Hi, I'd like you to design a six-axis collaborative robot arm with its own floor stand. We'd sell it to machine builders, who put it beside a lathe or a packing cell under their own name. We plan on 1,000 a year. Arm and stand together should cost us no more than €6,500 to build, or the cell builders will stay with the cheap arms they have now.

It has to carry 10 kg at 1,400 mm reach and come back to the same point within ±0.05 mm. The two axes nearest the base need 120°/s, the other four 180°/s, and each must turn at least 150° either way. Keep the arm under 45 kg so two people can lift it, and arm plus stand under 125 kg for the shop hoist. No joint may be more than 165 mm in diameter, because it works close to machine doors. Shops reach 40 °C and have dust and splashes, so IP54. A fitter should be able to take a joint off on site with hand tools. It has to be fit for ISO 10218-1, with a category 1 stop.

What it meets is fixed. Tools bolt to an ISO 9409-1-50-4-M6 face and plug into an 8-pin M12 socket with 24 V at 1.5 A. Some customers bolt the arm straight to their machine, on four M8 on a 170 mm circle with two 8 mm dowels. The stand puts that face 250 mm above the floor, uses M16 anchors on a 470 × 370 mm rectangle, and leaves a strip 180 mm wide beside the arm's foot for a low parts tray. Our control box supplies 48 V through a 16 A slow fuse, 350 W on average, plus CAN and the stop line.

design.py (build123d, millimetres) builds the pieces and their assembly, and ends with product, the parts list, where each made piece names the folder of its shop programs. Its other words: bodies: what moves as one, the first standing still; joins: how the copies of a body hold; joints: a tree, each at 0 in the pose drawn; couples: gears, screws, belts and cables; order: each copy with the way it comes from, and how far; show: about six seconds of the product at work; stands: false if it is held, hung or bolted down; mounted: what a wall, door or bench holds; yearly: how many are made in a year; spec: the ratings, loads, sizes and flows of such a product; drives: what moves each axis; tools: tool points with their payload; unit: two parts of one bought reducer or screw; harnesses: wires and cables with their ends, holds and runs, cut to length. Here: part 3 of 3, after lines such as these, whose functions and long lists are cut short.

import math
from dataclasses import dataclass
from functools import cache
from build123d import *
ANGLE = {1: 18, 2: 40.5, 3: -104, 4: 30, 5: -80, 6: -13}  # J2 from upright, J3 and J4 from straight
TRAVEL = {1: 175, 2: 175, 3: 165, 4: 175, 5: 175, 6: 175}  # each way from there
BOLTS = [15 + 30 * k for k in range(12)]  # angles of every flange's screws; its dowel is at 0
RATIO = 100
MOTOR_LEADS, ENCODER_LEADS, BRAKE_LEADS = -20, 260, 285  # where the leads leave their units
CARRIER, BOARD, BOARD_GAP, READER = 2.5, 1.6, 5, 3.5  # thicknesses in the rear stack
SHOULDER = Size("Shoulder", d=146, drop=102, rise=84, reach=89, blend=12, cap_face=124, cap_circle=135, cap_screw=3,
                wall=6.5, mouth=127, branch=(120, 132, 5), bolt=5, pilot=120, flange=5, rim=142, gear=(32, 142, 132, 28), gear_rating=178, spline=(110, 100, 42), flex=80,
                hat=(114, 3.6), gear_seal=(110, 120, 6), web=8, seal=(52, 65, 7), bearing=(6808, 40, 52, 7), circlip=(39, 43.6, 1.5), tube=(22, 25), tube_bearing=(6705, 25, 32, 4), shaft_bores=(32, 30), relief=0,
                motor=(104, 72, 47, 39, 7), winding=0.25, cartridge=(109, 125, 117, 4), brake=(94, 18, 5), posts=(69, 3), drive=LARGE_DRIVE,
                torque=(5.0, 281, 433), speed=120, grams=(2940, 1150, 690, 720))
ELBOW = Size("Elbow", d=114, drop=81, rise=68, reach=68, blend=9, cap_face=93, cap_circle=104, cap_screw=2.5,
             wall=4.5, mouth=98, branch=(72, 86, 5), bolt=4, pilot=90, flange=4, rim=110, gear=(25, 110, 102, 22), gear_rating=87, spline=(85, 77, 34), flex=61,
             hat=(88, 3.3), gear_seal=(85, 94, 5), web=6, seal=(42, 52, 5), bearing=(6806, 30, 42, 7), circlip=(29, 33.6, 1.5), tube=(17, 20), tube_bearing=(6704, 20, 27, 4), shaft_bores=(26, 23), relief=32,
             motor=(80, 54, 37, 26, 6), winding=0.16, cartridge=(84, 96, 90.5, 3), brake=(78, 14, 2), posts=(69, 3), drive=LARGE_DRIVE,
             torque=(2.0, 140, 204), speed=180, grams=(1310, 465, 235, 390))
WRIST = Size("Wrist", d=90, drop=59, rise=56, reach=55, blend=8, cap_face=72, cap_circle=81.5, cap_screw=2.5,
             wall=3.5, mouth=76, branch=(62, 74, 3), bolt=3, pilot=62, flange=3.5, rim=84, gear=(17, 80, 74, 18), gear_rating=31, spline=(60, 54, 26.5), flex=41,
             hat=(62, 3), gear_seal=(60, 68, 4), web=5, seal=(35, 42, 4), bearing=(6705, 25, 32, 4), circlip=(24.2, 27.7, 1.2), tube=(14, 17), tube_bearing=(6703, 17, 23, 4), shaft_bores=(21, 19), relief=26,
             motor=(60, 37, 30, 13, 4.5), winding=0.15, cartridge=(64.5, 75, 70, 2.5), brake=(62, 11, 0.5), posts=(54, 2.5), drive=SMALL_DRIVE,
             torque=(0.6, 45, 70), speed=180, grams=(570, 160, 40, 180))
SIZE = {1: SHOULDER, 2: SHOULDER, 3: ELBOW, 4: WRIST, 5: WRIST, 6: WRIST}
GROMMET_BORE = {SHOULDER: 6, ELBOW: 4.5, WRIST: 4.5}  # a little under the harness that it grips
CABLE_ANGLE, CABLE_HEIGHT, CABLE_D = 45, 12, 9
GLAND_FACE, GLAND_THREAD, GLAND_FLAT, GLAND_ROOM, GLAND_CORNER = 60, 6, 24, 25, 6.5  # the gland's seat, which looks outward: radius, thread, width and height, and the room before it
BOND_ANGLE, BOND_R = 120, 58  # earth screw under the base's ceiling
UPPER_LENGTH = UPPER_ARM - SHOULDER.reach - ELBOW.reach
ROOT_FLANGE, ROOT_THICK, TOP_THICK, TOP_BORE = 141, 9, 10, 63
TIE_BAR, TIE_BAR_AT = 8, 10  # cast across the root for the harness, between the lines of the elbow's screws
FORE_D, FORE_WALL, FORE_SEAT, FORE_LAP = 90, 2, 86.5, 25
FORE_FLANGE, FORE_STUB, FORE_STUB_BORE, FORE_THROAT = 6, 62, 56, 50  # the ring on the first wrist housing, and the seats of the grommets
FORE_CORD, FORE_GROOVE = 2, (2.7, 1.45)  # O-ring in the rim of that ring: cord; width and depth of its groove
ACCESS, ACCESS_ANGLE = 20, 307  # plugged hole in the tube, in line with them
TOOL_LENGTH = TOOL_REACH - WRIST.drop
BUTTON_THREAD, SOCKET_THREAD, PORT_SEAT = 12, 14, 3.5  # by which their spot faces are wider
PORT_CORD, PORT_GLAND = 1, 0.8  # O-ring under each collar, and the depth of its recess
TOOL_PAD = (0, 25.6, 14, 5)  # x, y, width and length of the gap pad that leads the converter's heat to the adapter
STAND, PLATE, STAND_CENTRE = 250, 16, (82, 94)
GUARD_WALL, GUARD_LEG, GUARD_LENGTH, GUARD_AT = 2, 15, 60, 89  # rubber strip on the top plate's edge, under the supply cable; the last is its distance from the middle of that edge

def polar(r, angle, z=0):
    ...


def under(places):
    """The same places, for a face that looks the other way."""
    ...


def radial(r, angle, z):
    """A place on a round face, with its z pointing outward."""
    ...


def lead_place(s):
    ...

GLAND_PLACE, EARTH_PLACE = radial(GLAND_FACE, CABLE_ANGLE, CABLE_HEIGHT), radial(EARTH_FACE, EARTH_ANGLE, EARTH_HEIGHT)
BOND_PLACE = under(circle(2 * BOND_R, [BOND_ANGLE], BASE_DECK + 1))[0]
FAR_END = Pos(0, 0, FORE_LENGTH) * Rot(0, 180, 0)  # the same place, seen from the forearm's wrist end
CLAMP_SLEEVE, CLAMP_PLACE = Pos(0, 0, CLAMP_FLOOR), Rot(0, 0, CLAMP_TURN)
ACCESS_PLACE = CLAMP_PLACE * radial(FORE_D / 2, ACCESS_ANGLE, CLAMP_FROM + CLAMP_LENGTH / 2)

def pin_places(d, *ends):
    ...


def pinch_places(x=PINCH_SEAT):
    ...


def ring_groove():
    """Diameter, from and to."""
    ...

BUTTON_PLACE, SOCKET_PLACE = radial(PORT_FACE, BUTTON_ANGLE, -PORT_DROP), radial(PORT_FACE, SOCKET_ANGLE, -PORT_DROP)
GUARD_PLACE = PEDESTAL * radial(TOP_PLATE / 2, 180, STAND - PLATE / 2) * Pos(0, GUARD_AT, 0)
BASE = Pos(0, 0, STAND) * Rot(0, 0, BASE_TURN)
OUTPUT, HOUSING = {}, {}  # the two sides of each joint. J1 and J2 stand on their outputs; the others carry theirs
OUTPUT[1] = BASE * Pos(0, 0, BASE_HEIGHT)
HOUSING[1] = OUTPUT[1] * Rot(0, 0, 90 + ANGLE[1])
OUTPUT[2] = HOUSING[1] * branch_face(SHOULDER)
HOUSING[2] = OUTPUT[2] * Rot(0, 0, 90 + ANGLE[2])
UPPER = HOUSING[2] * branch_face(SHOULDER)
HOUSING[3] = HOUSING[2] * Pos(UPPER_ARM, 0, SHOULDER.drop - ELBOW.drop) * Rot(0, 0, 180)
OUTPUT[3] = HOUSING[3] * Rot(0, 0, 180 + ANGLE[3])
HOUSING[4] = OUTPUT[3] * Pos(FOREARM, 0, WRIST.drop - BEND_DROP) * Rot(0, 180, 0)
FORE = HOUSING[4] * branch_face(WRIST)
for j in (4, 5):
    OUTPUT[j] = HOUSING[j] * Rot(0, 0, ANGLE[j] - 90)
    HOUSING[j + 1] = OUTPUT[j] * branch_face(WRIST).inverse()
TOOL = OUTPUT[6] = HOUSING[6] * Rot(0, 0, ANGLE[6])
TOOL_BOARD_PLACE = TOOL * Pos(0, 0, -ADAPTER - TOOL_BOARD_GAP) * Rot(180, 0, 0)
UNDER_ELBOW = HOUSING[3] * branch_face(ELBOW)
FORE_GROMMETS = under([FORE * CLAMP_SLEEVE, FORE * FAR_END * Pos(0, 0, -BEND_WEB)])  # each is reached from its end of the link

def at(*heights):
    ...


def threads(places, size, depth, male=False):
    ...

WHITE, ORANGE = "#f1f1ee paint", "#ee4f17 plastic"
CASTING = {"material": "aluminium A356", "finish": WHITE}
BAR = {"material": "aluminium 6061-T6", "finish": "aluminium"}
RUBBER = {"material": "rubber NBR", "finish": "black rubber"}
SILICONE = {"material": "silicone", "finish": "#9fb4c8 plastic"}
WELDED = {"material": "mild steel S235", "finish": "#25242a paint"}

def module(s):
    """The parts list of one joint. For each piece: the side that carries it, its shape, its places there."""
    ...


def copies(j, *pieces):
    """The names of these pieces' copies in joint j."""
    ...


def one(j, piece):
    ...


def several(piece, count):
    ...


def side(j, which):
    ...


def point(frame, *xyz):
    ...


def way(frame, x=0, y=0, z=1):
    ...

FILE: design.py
LINK = ["base", "shoulder", "upper arm", "forearm", "wrist 1", "wrist 2", "tool"]
bodies = {
    "base": ["Base-1", *side(1, "output")],
    "shoulder": side(1, "housing") + side(2, "output"),
    "upper arm": ["Upper arm-1", "Collar-1", "Upper arm grommet-1", *several("Root screw", 12), *several("Upper arm screw", 12), *several("Link dowel", 2), *side(2, "housing"), *side(3, "housing")],
    "forearm": ["Forearm-1", "Elbow bend-1", "Forearm ring-1", *several("Forearm screw", 12), "Link dowel-3", "Forearm dowel-1", "Forearm seal-1", "Forearm clamp-1", *several("Pinch screw", 2), "Access plug-1",
                *several("Forearm pin", 4), *several("Forearm grommet", 2), *side(3, "output"), *side(4, "housing")],
    "wrist 1": side(4, "output") + side(5, "housing"),
    "wrist 2": side(5, "output") + side(6, "housing"),
    "tool": ["Tool adapter-1", "Tool flange-1", "Light ring-1", "Tool board-1", "Tool socket-1", "Socket insert-1", "Guide button-1", "Socket seal-1", "Button seal-1", *several("Tool dowel", 2),
             "Tool gap pad-1", *several("Tool board spacer", 3), *several("Tool board screw", 3), *several("Tool screw", 8), *side(6, "output")],
    **{f"J{j} rotor": side(j, "rotor") for j in SIZE},
}

CARRIES_REDUCER = {1: "Base-1", 2: one(1, "housing"), 3: "Elbow bend-1", 4: one(5, "housing"), 5: one(6, "housing"), 6: "Tool adapter-1"}
JOINT_JOINS = [("cable tube", "output flange", "press"), ("output grommet", "output flange", "press"), ("carrier grommet", "carrier", "press"), ("tube bearing", "carrier", "press"),
               ("lip seal", "housing", "press"), ("bearing inner ring", "rotor shaft", "press"), ("wave generator", "rotor shaft", "glue"), ("rotor", "rotor shaft", "glue"),
               ("stator", "cartridge", "glue"), ("circlip", "rotor shaft", "snap"), ("seam seal", "housing", "glue"), ("lead bush", "cartridge", "press"), ("gap pad", "carrier", "glue")]
# All but the cap and earth screws get medium thread locker, and every flange face a film of sealant; neither is drawn or listed
joins = [
    *[[piece, plate, "weld"] for piece in ["Column-1", *several("Rib", 4)] for plate in ("Floor plate-1", "Top plate-1")],  # MAG fillet welds
    *[[rib, "Column-1", "weld"] for rib in several("Rib", 4)],
    *[[dowel, "Top plate-1", "press"] for dowel in several("Foot dowel", 2)],
    ["Cable guard-1", "Top plate-1", "glue"],
    *[[dowel, "Tool adapter-1", "press"] for dowel in several("Tool dowel", 2)],
    *[[f"Link dowel-{j - 1}", one(j, "housing"), "press"] for j in (2, 3, 4)], ["Forearm dowel-1", "Forearm ring-1", "press"],
    *[[one(j, "dowel"), CARRIES_REDUCER[j], "press"] for j in SIZE],
    ["Collar-1", "Upper arm-1", "press"],  # it grips by its own stretch
    ["Socket insert-1", "Tool socket-1", "glue"],  # potted, as sold
    ["Tool gap pad-1", "Tool adapter-1", "glue"],
    ["Forearm clamp-1", "Forearm-1", "glue"], ["Elbow bend-1", "Forearm-1", "glue"], ["Forearm clamp-1", "Forearm ring-1", "clamp"], ["Access plug-1", "Forearm-1", "press"],
    *[[pin, "Forearm-1", "press"] for pin in several("Forearm pin", 4)],
    ["Upper arm grommet-1", "Upper arm-1", "press"], ["Forearm grommet-1", "Forearm clamp-1", "press"], ["Forearm grommet-2", "Elbow bend-1", "press"],
    *[[copy, one(j, host), how] for j in SIZE for piece, host, how in JOINT_JOINS for copy in copies(j, piece)],
]


def put(names, frame, travel, sense=1):
    """A step of the order: these come along the frame's z."""
    return {"put": [names] if isinstance(names, str) else names, "from": way(frame, z=sense), "travel": travel}


def group(name, first, steps, frame, travel, sense=1):
    """Built aside, then put in as one."""
    return [{"group": name, "steps": [{"put": [first] if isinstance(first, str) else first}, *steps]}, put("@" + name, frame, travel, sense)]


def joint_steps(j):
    """A joint is built and run in on the bench, with its output screws shut in, and is parked with them under the key holes.
    It goes on its link whole and without power, and all twelve are driven from the cap."""
    frame, far = HOUSING[j], SIZE[j].top + 20

    def down(*pieces, sense=1):
        return put(copies(j, *pieces), frame, far, sense)

    def ring(which):
        return group(f"J{j} {which} ring", one(j, f"{which} encoder ring"), [put(one(j, f"{which} set screw"), frame * radial(0, 0, 0), 15)], frame, far)

    front, rear = copies(j, "bearing inner ring")
    bench = [
        down("rotor shaft"), put([front, one(j, "front bearing")], frame, 30, -1), down("output screw"),
        *group(f"J{j} housing", one(j, "housing"), [down("lip seal", sense=-1)], frame, far),
        down("spline screw"), down("rotor"),
        *group(f"J{j} motor", one(j, "cartridge"), [down("stator", sense=-1), put(one(j, "lead bush"), frame * lead_place(SIZE[j]), 20)], frame, far),
        # The hat is still open: the shaft stands on a mandrel, which centres it and backs it up while the rear bearing is pressed on
        down("cartridge screw"), put([rear, one(j, "rear bearing")], frame, far), down("circlip"), down("brake", "brake disc"), down("brake screw"),
        *group(f"J{j} output", one(j, "output flange"), [down("cable tube"), down("output grommet", sense=-1), down("flange seal", "wave spring")], frame, far, -1),
        down("flange screw", sense=-1), down("seam seal", sense=-1),
        down("standoff"), *ring("motor"), *ring("output"),
        *group(f"J{j} carrier", one(j, "carrier"), [put(copies(j, "tube bearing", "tube bearing inner ring"), frame, 20, -1), down("encoder reader", sense=-1), down("reader screw"),
                                                    down("carrier grommet", "gap pad")], frame, far),
        down("spacer"), down("drive"), down("drive screw"),
    ]
    return [down("dowel"), *group(f"J{j}", copies(j, "flexspline", "circular spline", "wave generator", "gear seal"), bench, frame, 30)]


def cap_steps(j):
    return [put(copies(j, piece), HOUSING[j], 20) for piece in ("cap seal", "cap", "cap ring", "cap screw")]


# The shoulder is built on the base, the arm from the tool inward; the two meet under the collar.
arm_steps = [
    put(several("Tool dowel", 2), TOOL, 20, -1), put(several("Tool board spacer", 3), TOOL, 20, -1), put("Tool gap pad-1", TOOL, 20, -1),
    put("Tool board-1", TOOL, 20, -1), put(several("Tool board screw", 3), TOOL, 20, -1),
    *joint_steps(6), *joint_steps(5), *joint_steps(4),
    put("Link dowel-3", FORE, 20), *group("stub", "Forearm ring-1", [put("Forearm dowel-1", FORE, 40)], FORE, 20),
    put(several("Forearm screw", 12), FORE, 50), put("Forearm seal-1", FORE, 50),
    *group("forearm", "Forearm-1", [put("Forearm clamp-1", FORE, 70, -1), put("Elbow bend-1", FORE, 40),
                                    *[put(pin, FORE * place, 20) for pin, place in zip(several("Forearm pin", 4), pin_places(FORE_D, CLAMP_SLEEVE, FAR_END))],
                                    put("Forearm grommet-1", FORE, 50, -1),
                                    {"put": ["Forearm grommet-2"], "path": [list(39 * Vector(way(FORE))), list(100 * Vector(way(OUTPUT[3])))]}], FORE, 50),
    put(several("Pinch screw", 2), FORE * CLAMP_PLACE * pinch_places()[0], 60), put("Access plug-1", FORE * ACCESS_PLACE, 20),
    *joint_steps(3),
    put("Link dowel-2", UNDER_ELBOW, 20), *group("upper arm", "Upper arm-1", [put("Upper arm grommet-1", UPPER, 20)], UNDER_ELBOW, 20),
    put(several("Upper arm screw", 12), UNDER_ELBOW, UPPER_LENGTH + 20),
]
order = [
    {"put": ["Floor plate-1"]}, put("Column-1", BASE, 30), put(several("Rib", 4), BASE, STAND), put("Top plate-1", BASE, 30), put(several("Foot dowel", 2), BASE, 20),
    put("Cable guard-1", GUARD_PLACE, 20),
    *group("base", "Base-1", [{"put": ["Cable gland-1"], "path": [list((GLAND_THREAD + 0.5) * Vector(way(BASE * GLAND_PLACE))), [0, 0, -30]]},
                              *[put(f"Earth {piece}-{k + 1}", BASE * place, 70) for k, place in enumerate((EARTH_PLACE, BOND_PLACE)) for piece in ("washer", "screw")]], BASE, 20),
    put(several("Foot bolt", 4), BASE, 100), *joint_steps(1), *joint_steps(2), put("Link dowel-1", UPPER, 20),
    *group("arm", "Tool adapter-1", arm_steps, UPPER, 20),
    *[{"put": [screw], "path": [list(30 * Vector(way(UPPER, *move))) for move in ((0, 0, 1), polar(1, angle))]} for screw, angle in zip(several("Root screw", 12), BOLTS)],
    {"put": ["Collar-1"], "in_place": "threaded"},  # it goes over the tube's thin end before the elbow does, waits half way, and is pushed down now
    *group("tool end", "Tool flange-1", [put("Socket seal-1", TOOL * SOCKET_PLACE, 20), put(["Tool socket-1", "Socket insert-1"], TOOL * SOCKET_PLACE, 20),
                                         put("Button seal-1", TOOL * BUTTON_PLACE, 20), put("Guide button-1", TOOL * BUTTON_PLACE, 20), put("Light ring-1", TOOL, 20)], TOOL, 30, -1),
    put(several("Tool screw", 8), TOOL, 50, -1),
    *[step for j in SIZE for step in cap_steps(j)],
]

# ================================================================ wiring
# Supply: 48 V from the control box (not drawn; with the braking resistor and a 16 A time-lag fuse, which passes 32 A for seconds), on two pairs from drive to drive to the tool board.
#         J2 at its rated torque and full speed draws 17 A for under 2 s. Up to the elbow a pair of wires bears 19 A or more, and a pair of contacts 18 A.
#         The elbow's drive fuses the thinner wrist bus at 12 A, and a pair of its silicone AWG22 wires bears 14.5 A. It carries 6 A without end;
#         the controller limits it to 9 A, three quarters of the fuse, which feeds two wrist joints at rated torque and full speed, and the tool.
# Rails: each drive fuses its bridge against a short: 30 A in J1 to J3, 10 A in the wrist. At rated torque and full speed they carry 17, 13 and 4 A; at the peak 25, 18 and 6.1 A.
#        Each drive makes 12 V, 1 A for the gates and the open brake, and 3.3 V, 0.6 A for logic and encoder.
#        The tool board makes 24 V, switched off above 1.6 A, for the socket, 5 V, 0.6 A for the light ring, and 3.3 V.
# Motors of shoulder, elbow and wrist: 15, 11.7 and 4 A at the joint's rated torque; 23, 17 and 6.2 A at its peak; 43, 41 and 38 V of back EMF at full speed.
#        The bridges give 15, 15 and 5 A without end, and 28, 28 and 10 A for 3 s.
# In each joint: motor leads to the bridge (J3), encoder lead to the SPI port (J4), brake lead to its two switches (J5). A thermistor lies at the bridge.
# At the tool: socket leads to the tool board's J2, guide button to its J3.
# Earth: it crosses each drive in poured copper on three layers, and meets the link at the drive's first screw.
# Commands and readings go over CAN on a twisted pair, with 120 ohms in the control box and on the tool board. The earthed links screen it.
# Stop, category 1: the button makes the controller ramp the arm to rest. After 0.5 s the safety relay takes the 48 V off the ENABLE line: the brakes close at once,
#        and the gate drivers shut down 0.1 s later. As the second channel, the 48 V contactor opens after 0.8 s.
# Rescue: a key switch at the control box feeds bus and ENABLE from an auxiliary supply; with no current in the motors, the guide button then opens the brakes in pulses.
BUS = [("GND", "black"), ("GND", "black"), ("CANH", "yellow"), ("CANL", "green"), ("+48V", "red"), ("+48V", "red"), ("ENABLE", "white"), ("PE", "green-yellow")]
BUS_AMPS = {1: 8, 2: 8, 3: 3, 4: 2, 5: 1.2, 6: 0.5}  # in each power wire through the joint's cable tube
MOTOR_WIRE = {SHOULDER: (16, 2.1), ELBOW: (18, 1.8), WRIST: (20, 1.4)}  # AWG, pitch
EFFICIENCY = 0.75  # of the reducers
ENCODER_WIRES = [("+3V3", "red"), ("GND", "black"), ("ENC_CS", "white"), ("ENC_SCK", "yellow"), ("ENC_MISO", "green"), ("ENC_MOSI", "blue")]
TOOL_WIRES = [("AI", "white"), ("AO", "brown"), ("DI0", "green"), ("DI1", "yellow"), ("TOOL_24V", "grey"), ("DO0", "pink"), ("DO1", "blue"), ("GND", "red")]
CUT = {SHOULDER: dict(tube=175, loop=75, branch=105, motor=80, encoder=32, brake=26),  # free lengths
       ELBOW: dict(tube=140, loop=75, branch=80, motor=70, encoder=34, brake=29),
       WRIST: dict(tube=105, loop=60, branch=67, motor=60, encoder=28, brake=29)}


def plug(j, ref, **more):
    return {"board": one(j, "drive"), "ref": ref, **more}


def lead(copy, place, pitch):
    """Where a unit's own wires leave it."""
    return {"on": copy, "by": "lead", "at": point(place, 0, 0, 0), "out": way(place), "row": way(place, 0, 1, 0), "pitch": pitch}


def straight(wires, size, amps):
    """Wires from end a to end b, pin to pin."""
    return [[net, f"a.{k + 1}", f"b.{k + 1}", f"{size} {colour}", amps] for k, (net, colour) in enumerate(wires)]


def bus_wires(awg, amps, supply="+48V"):
    """Loose fine-stranded wires, which bear the twist of a joint."""
    signals = {"CANH": "AWG26 flex twisted pair", "CANL": "AWG26 flex twisted pair", "ENABLE": "AWG26 flex"}
    return [[net.replace("+48V", supply), f"a.{k + 1}", f"b.{k + 1}", f"{signals.get(net, f'AWG{awg} silicone')} {colour}", 0.05 if net in signals else amps * (net != "PE")]
            for k, (net, colour) in enumerate(BUS)]


def grommets(j):
    """The two holds between which the bus twists along the joint's axis."""
    return {"output": {"by": one(j, "output grommet"), "at": point(OUTPUT[j], 0, 0, -1), "along": way(OUTPUT[j])},
            "carrier": {"by": one(j, "carrier grommet"), "at": point(HOUSING[j], 0, 0, SIZE[j].z_carrier + 1), "along": way(HOUSING[j])}}


def up_the_axis(j):
    """From the output through the cable tube, and in a loop over the drive to its socket."""
    s, (x, y) = SIZE[j], SIZE[j].drive.axis
    z = s.z_board + BOARD + 0.19 * s.drive.r
    return ["output", CUT[s]["tube"], "carrier", CUT[s]["loop"], point(HOUSING[j], x - 6, 1, z), point(HOUSING[j], x - s.drive.r / 2, y / 2, z - 1), "b"]


def down_the_branch(j):
    """From the drive's socket over its edge and past the motor."""
    s = SIZE[j]
    return [point(HOUSING[j], s.brake[0] / 2 + 3, 0.7 * s.drive.branch[1], s.z_carrier), point(HOUSING[j], s.cartridge[0] / 2 + 8, 3, s.drop + 12)]


def next_joint(j, k):
    """The bus from the branch of joint j through the cable tube of joint k, which stands on it."""
    return {"name": f"Bus J{min(j, k)}-J{max(j, k)}", "after": one(k, "drive"), "ends": {"a": plug(j, "J2", after=f"@J{k}"), "b": plug(k, "J1", fitted_in_place=True)}, "holds": grommets(k),
            "runs": [["a", CUT[SIZE[j]]["branch"], *down_the_branch(j), *up_the_axis(k)]], "wires": bus_wires(18 if k < 3 else 22, BUS_AMPS[k])}


def unit_leads(j):
    s, frame = SIZE[j], HOUSING[j]
    (awg, pitch), amps = MOTOR_WIRE[s], round(s.torque[1] / (EFFICIENCY * RATIO * s.winding), 1)
    round_edge = s.drive.flat_y - 2.5
    rows = [("motor", "stator", radial(s.motor[0] / 2 - 3, MOTOR_LEADS, s.z_leads), pitch, "J3",
             [polar(s.cartridge[0] / 2 + 7, MOTOR_LEADS, s.z_leads + 10), (s.brake[0] / 2 + 3, s.drive.motor[1] - 2, s.z_carrier)],
             straight([("U", "brown"), ("V", "black"), ("W", "grey")], f"AWG{awg} PTFE", amps)),
            ("encoder", "encoder reader", radial(s.reader / 2, ENCODER_LEADS, s.z_carrier - READER / 2), 0.8, "J4",
             [(s.drive.encoder[0], round_edge, s.z_carrier + 4)], straight(ENCODER_WIRES, "AWG30 flex", 0.07)),
            ("brake", "brake", Pos(polar(s.brake[0] / 2 - 3, BRAKE_LEADS, s.z_brake + s.brake[1])) * Rot(0, 0, 90), 1.25, "J5",
             [(s.drive.brake[0], round_edge, s.z_carrier + 4)], straight([("COIL", "red"), ("BRAKE", "blue")], "AWG28 flex", 0.3))]
    return [{"name": f"J{j} {name}", "after": one(j, "drive screw"), "ends": {"a": lead(one(j, unit), frame * place, step), "b": plug(j, ref, fitted_in_place=name == "motor")},
             "runs": [{"via": ["a", CUT[s][name], *[point(frame, *p) for p in points], "b"], **({"cover": "sleeve"} if name != "brake" else {})}],
             "wires": wires} for name, unit, place, step, ref, points, wires in rows]


GLAND, BOND = BASE * GLAND_PLACE, BASE * BOND_PLACE
BASE_PLUG = 37  # from the gland's seat inward
harnesses = [
    {"name": "Base cable", "after": "Earth screw-2",  # it unplugs in the base, so that it is changed with J1 shut
     "ends": {"box": {"by": "open", "at": [-665, 199, CABLE_D / 2], "out": [1, 0, 0]},  # it runs on to a round plug at the control box
              "plug": {"by": "Mini-Fit 2x4", "at": point(GLAND, 0, 0, -BASE_PLUG), "out": way(GLAND), "row": way(GLAND, 0, 1, 0), "mates": "Bus base-J1.a", "fitted_in_place": True}},
     "holds": {"gland": {"by": "Cable gland-1", "at": point(GLAND, 0, 0, 20), "along": way(GLAND)}},
     "runs": [["box", 880, [-430, 195, 60], [-230, 188, 200], [-129, 183, STAND + 10], [-20, 165, STAND + 6], "gland", 46, "plug"]],
     "cables": [{"kind": "8x0.25 screened twisted pair cable", "d": CABLE_D, "from": "box", "to": "plug",
                 "cores": [[net, str(k + 1), str(k + 1), colour + " 1.3 mm2" * ("silicone" in wire[3]), wire[4]] for k, ((net, colour), wire) in enumerate(zip(BUS, bus_wires(18, BUS_AMPS[1])))]}]},
    {"name": "Bus base-J1", "after": one(1, "drive"),
     "ends": {"a": {"by": "Mini-Fit 2x4", "at": point(GLAND, 0, 0, -BASE_PLUG), "out": way(GLAND, z=-1), "row": way(GLAND, 0, 1, 0), "mates": "Base cable.plug", "after": "Earth screw-2"},
              "pe": {"on": "Earth screw-2", "by": "ring M4", "at": point(BOND, 0, 0, 0), "out": way(BASE, *polar(-1, BOND_ANGLE)), "row": way(BOND), "after": "Earth screw-2"},
              "b": plug(1, "J1", fitted_in_place=True)},
     "holds": {"fork": {"at": point(BASE, 0, 0, 50), "along": way(BASE)}, **grommets(1)},
     "runs": [["a", 50, "fork", 28, *up_the_axis(1)], ["fork", 51, "pe"]],
     "wires": bus_wires(18, BUS_AMPS[1])[:-1] + [["PE", *pins, "AWG18 silicone green-yellow"] for pins in (("a.8", "pe.1"), ("pe.1", "b.8"))]},
    next_joint(1, 2),
    {"name": "Bus J2-J3", "after": "Root screw-1", "ends": {"a": plug(2, "J2"), "b": plug(3, "J2", fitted_in_place=True)},
     "holds": {"root": {"tie": "Upper arm-1", "at": point(UPPER, TIE_BAR / 2 + 3.5, 0, TIE_BAR_AT), "along": way(UPPER, 0, 1, 0), "after": "Upper arm screw-1"},
               "top": {"by": "Upper arm grommet-1", "at": point(UNDER_ELBOW, 0, 0, -1), "along": way(UPPER)}},
     "runs": [["a", 135, *down_the_branch(2), "root"], {"via": ["root", 555, point(UPPER, TIE_BAR, -18, 35), point(UPPER, 0, -10, 150), "top"], "cover": "braid"}, ["b", CUT[ELBOW]["branch"], *down_the_branch(3), "top"]],
     "wires": bus_wires(18, 6)},
    {"name": "Bus J3-J4", "after": one(3, "drive"), "ends": {"a": plug(4, "J2", after="@J3"), "b": plug(3, "J1", fitted_in_place=True)},
     "holds": {**{name: {"by": grommet, "at": point(place, 0, 0, -1.5), "along": way(FORE)} for name, grommet, place in zip(("wrist", "bend"), several("Forearm grommet", 2), FORE_GROMMETS)}, **grommets(3)},
     "runs": [["a", 98, *down_the_branch(4), "wrist"], {"via": ["wrist", 434, "bend"], "cover": "braid"}, ["bend", 105, *up_the_axis(3)]],
     "wires": bus_wires(22, BUS_AMPS[3], "+48V>+48V_WRIST")},
    next_joint(5, 4), next_joint(6, 5),
    {"name": "Bus J6-tool", "after": one(6, "drive"), "ends": {"a": {"board": "Tool board-1", "ref": "J1", "after": "@J6"}, "b": plug(6, "J1", fitted_in_place=True)}, "holds": grommets(6),
     "runs": [["a", 55, point(TOOL_BOARD_PLACE, -20, -8, 8), point(TOOL_BOARD_PLACE, -10, 0, 10), *up_the_axis(6)]], "wires": bus_wires(22, BUS_AMPS[6])},
    *[harness for j in SIZE for harness in unit_leads(j)],
    {"name": "Tool socket", "after": "Collar-1", "ends": {"a": lead("Tool socket-1", TOOL * SOCKET_PLACE * under(at(-10))[0], 1.1), "b": {"board": "Tool board-1", "ref": "J2"}},
     "runs": [["a", 75, point(TOOL_BOARD_PLACE, -6, 10, 15), point(TOOL_BOARD_PLACE, 0, -12, 17), point(TOOL_BOARD_PLACE, 14, -8, 17), "b"]], "wires": straight(TOOL_WIRES, "AWG26 flex", 1.5)},
    {"name": "Guide button", "after": "Collar-1", "ends": {"a": lead("Guide button-1", TOOL * BUTTON_PLACE * under(at(-11))[0], 2), "b": {"board": "Tool board-1", "ref": "J3"}},
     "runs": [["a", 70, point(TOOL_BOARD_PLACE, -12, -14, 18), point(TOOL_BOARD_PLACE, -11, 4, 19), point(TOOL_BOARD_PLACE, -16, 16, 15), "b"]],
     "wires": straight([("GUIDE", "white"), ("GND", "black")], "AWG28 flex", 0.01)},
]

SOCKET = "M12 A-coded panel socket, 8 pins, 30 V 2 A, M14 x 1 mounting, with leads"
product = {
    "name": "Six-axis collaborative robot arm, 10 kg, 1400 mm",
    "yearly": 1000,
    "pieces": {
        "Floor plate": {"folder": "floor_plate", **WELDED},
        "Column": {"folder": "column", **WELDED},
        "Rib": {"folder": "rib", **WELDED},
        "Top plate": {"folder": "top_plate", **WELDED},
        "Cable guard": {"bought": f"rubber U profile for {PLATE} mm plate, {GUARD_WALL} thick, {GUARD_LENGTH} long", **RUBBER},
        "Foot dowel": {"bought": "ISO2338 8x16"},
        "Base": {"folder": "base", **CASTING},
        "Foot bolt": {"bought": "ISO4762 M8x25", "finish": "blackened steel"},
        "Cable gland": {"bought": "EMC cable gland M16 x 1.5, for cables of 5 to 10 mm", "material": "brass", "finish": "nickel", "threads": threads(at(0), 16, GLAND_THREAD, male=True)},
        "Earth washer": {"bought": "serrated lock washer DIN 6798 A 4.3", "material": "spring steel", "finish": "zinc steel"},
        "Earth screw": {"bought": "ISO4762 M4x8", "finish": "stainless steel"},
        "Upper arm": {"folder": "upper_arm", **CASTING},
        "Collar": {"folder": "collar", "material": "TPE", "finish": "#9a9fae plastic"},
        "Root screw": {"bought": "ISO4762 M5x20"},
        "Upper arm screw": {"bought": "ISO4762 M5x20"},
        "Upper arm grommet": {"bought": f"split cable grommet {TOP_BORE} x {GROMMET_BORE[SHOULDER]}", **RUBBER},
        "Elbow bend": {"folder": "elbow_bend", **CASTING},
        "Forearm pin": {"bought": "ISO2338 4x8", "finish": WHITE},
        "Forearm grommet": {"bought": f"split cable grommet {FORE_THROAT} x {GROMMET_BORE[ELBOW]}", **RUBBER},
        "Forearm": {"folder": "forearm", **BAR, "finish": WHITE},
        "Forearm ring": {"folder": "forearm_ring", **BAR},
        "Forearm screw": {"bought": "ISO4762 M3x12"},
        "Forearm seal": {"bought": f"ORING {ring_groove()[0]:.0f}x{FORE_CORD}"},
        "Forearm dowel": {"bought": "ISO2338 3x14"},
        "Forearm clamp": {"folder": "forearm_clamp", **BAR},
        "Pinch screw": {"bought": "ISO4762 M4x20"},
        "Access plug": {"bought": f"blind grommet for a {ACCESS} mm hole", "material": "TPE", "finish": "#f1f1ee plastic"},
        "Link dowel": {"bought": "ISO2338 3x8"},
        "Tool adapter": {"folder": "tool_adapter", **BAR},
        "Tool dowel": {"bought": "ISO2338 3x8"},
        "Tool board": {"folder": "tool_board", "material": "FR4", "finish": "green plastic"},
        "Tool board spacer": {"bought": "spacer sleeve 2.2 x 4 x 1", "material": "brass", "finish": "brass"},
        "Tool board screw": {"bought": "ISO4762 M2x6"},
        "Tool gap pad": {"bought": "self-adhesive thermal gap pad {} x {}, conductivity 6".format(*TOOL_PAD[2:]), **SILICONE},
        "Light ring": {"folder": "light_ring", "material": "silicone", "finish": "#e6eefa plastic"},
        "Tool flange": {"folder": "tool_flange", **BAR},
        "Tool screw": {"bought": "ISO4762 M3x25"},
        "Tool socket": {"bought": SOCKET, "material": "brass", "finish": "nickel", "grams": 8, "threads": threads(at(0), SOCKET_THREAD, 10, male=True)},
        "Socket insert": {"bought": SOCKET, "material": "PA6", "finish": "black plastic", "grams": 2},
        "Guide button": {"bought": "sealed push button M12 x 1, 24 V, with leads", "material": "stainless steel", "finish": "stainless steel", "grams": 7, "threads": threads(at(0), BUTTON_THREAD, 11, male=True)},
        "Socket seal": {"bought": f"ORING {SOCKET_THREAD}x{PORT_CORD}"},
        "Button seal": {"bought": f"ORING {BUTTON_THREAD}x{PORT_CORD}"},
        **{f"{s.name} {piece}": row[3] for s in (SHOULDER, ELBOW, WRIST) for piece, row in module(s).items()},
    },
    "bodies": bodies,
    "joins": joins,
    "joints": [  # the arm's own ranges; on this pedestal the controller must also keep it off the plates
        *[{"name": f"J{j}", "type": "hinge", "on": LINK[j - 1], "moves": LINK[j], "at": point(HOUSING[j], 0, 0, s.z_ring - s.gear[3] / 2), "axis": way(HOUSING[j]),
           "range": [-TRAVEL[j] - ANGLE[j], TRAVEL[j] - ANGLE[j]]} for j, s in SIZE.items()],
        *[{"name": f"J{j} rotor", "type": "hinge", "on": LINK[j if j < 3 else j - 1], "moves": f"J{j} rotor", "at": point(HOUSING[j], 0, 0, s.z_rear), "axis": way(HOUSING[j])} for j, s in SIZE.items()],
    ],
    "couples": [{"follows": f"J{j} rotor", "drive": f"J{j}", "ratio": RATIO if j < 3 else -RATIO, "between": copies(j, "wave generator", "circular spline" if j < 3 else "flexspline"), "unit": True} for j in SIZE],
    # At the shoulder the reducer sets both figures: rated is its limit for the mean torque while it turns, peak its limit at starts and stops
    "drives": [{"joint": f"J{j}", "by": copies(j, "stator", "rotor"), "rated": s.torque[1], "peak": s.torque[2], "speed": s.speed, "brake": True} for j, s in SIZE.items()],
    "tools": [{"on": "Tool flange-1", "at": point(TOOL, 0, 0, -TOOL_LENGTH), "payload_kg": 10}],
    "harnesses": harnesses,
    "order": order,
    "show": [
        {"move": {"J1": -25, "J2": -65, "J3": 5, "J4": -64, "J5": -10, "J6": 45}, "seconds": 1.6},
        {"light": True, "seconds": 0.3},
        {"move": {"J1": 30, "J2": -35, "J3": 25, "J4": -14, "J5": 35, "J6": -20}, "seconds": 1.2},
        {"move": {"J1": 95, "J2": -80, "J3": 35, "J4": -49, "J5": -10, "J6": -140}, "seconds": 1.5},
        {"move": {"J1": 0, "J2": 0, "J3": 0, "J4": 0, "J5": 0, "J6": 0}, "seconds": 1.8},
    ],
    "stands": False,
    "mounted": ["Floor plate-1"],  # by four M16 floor anchors
    "spec": {"grams": 40000 + 73000,  # the arm, and the pedestal as estimated from its plates
             "volts": 48, "watts": 350, "ip": 54, "loads": [{"on": "Tool flange-1", "newtons": 100}], "mates": [["Tool flange-1", "PCD 50"], ["Base-1", "PCD 170"]]},
}
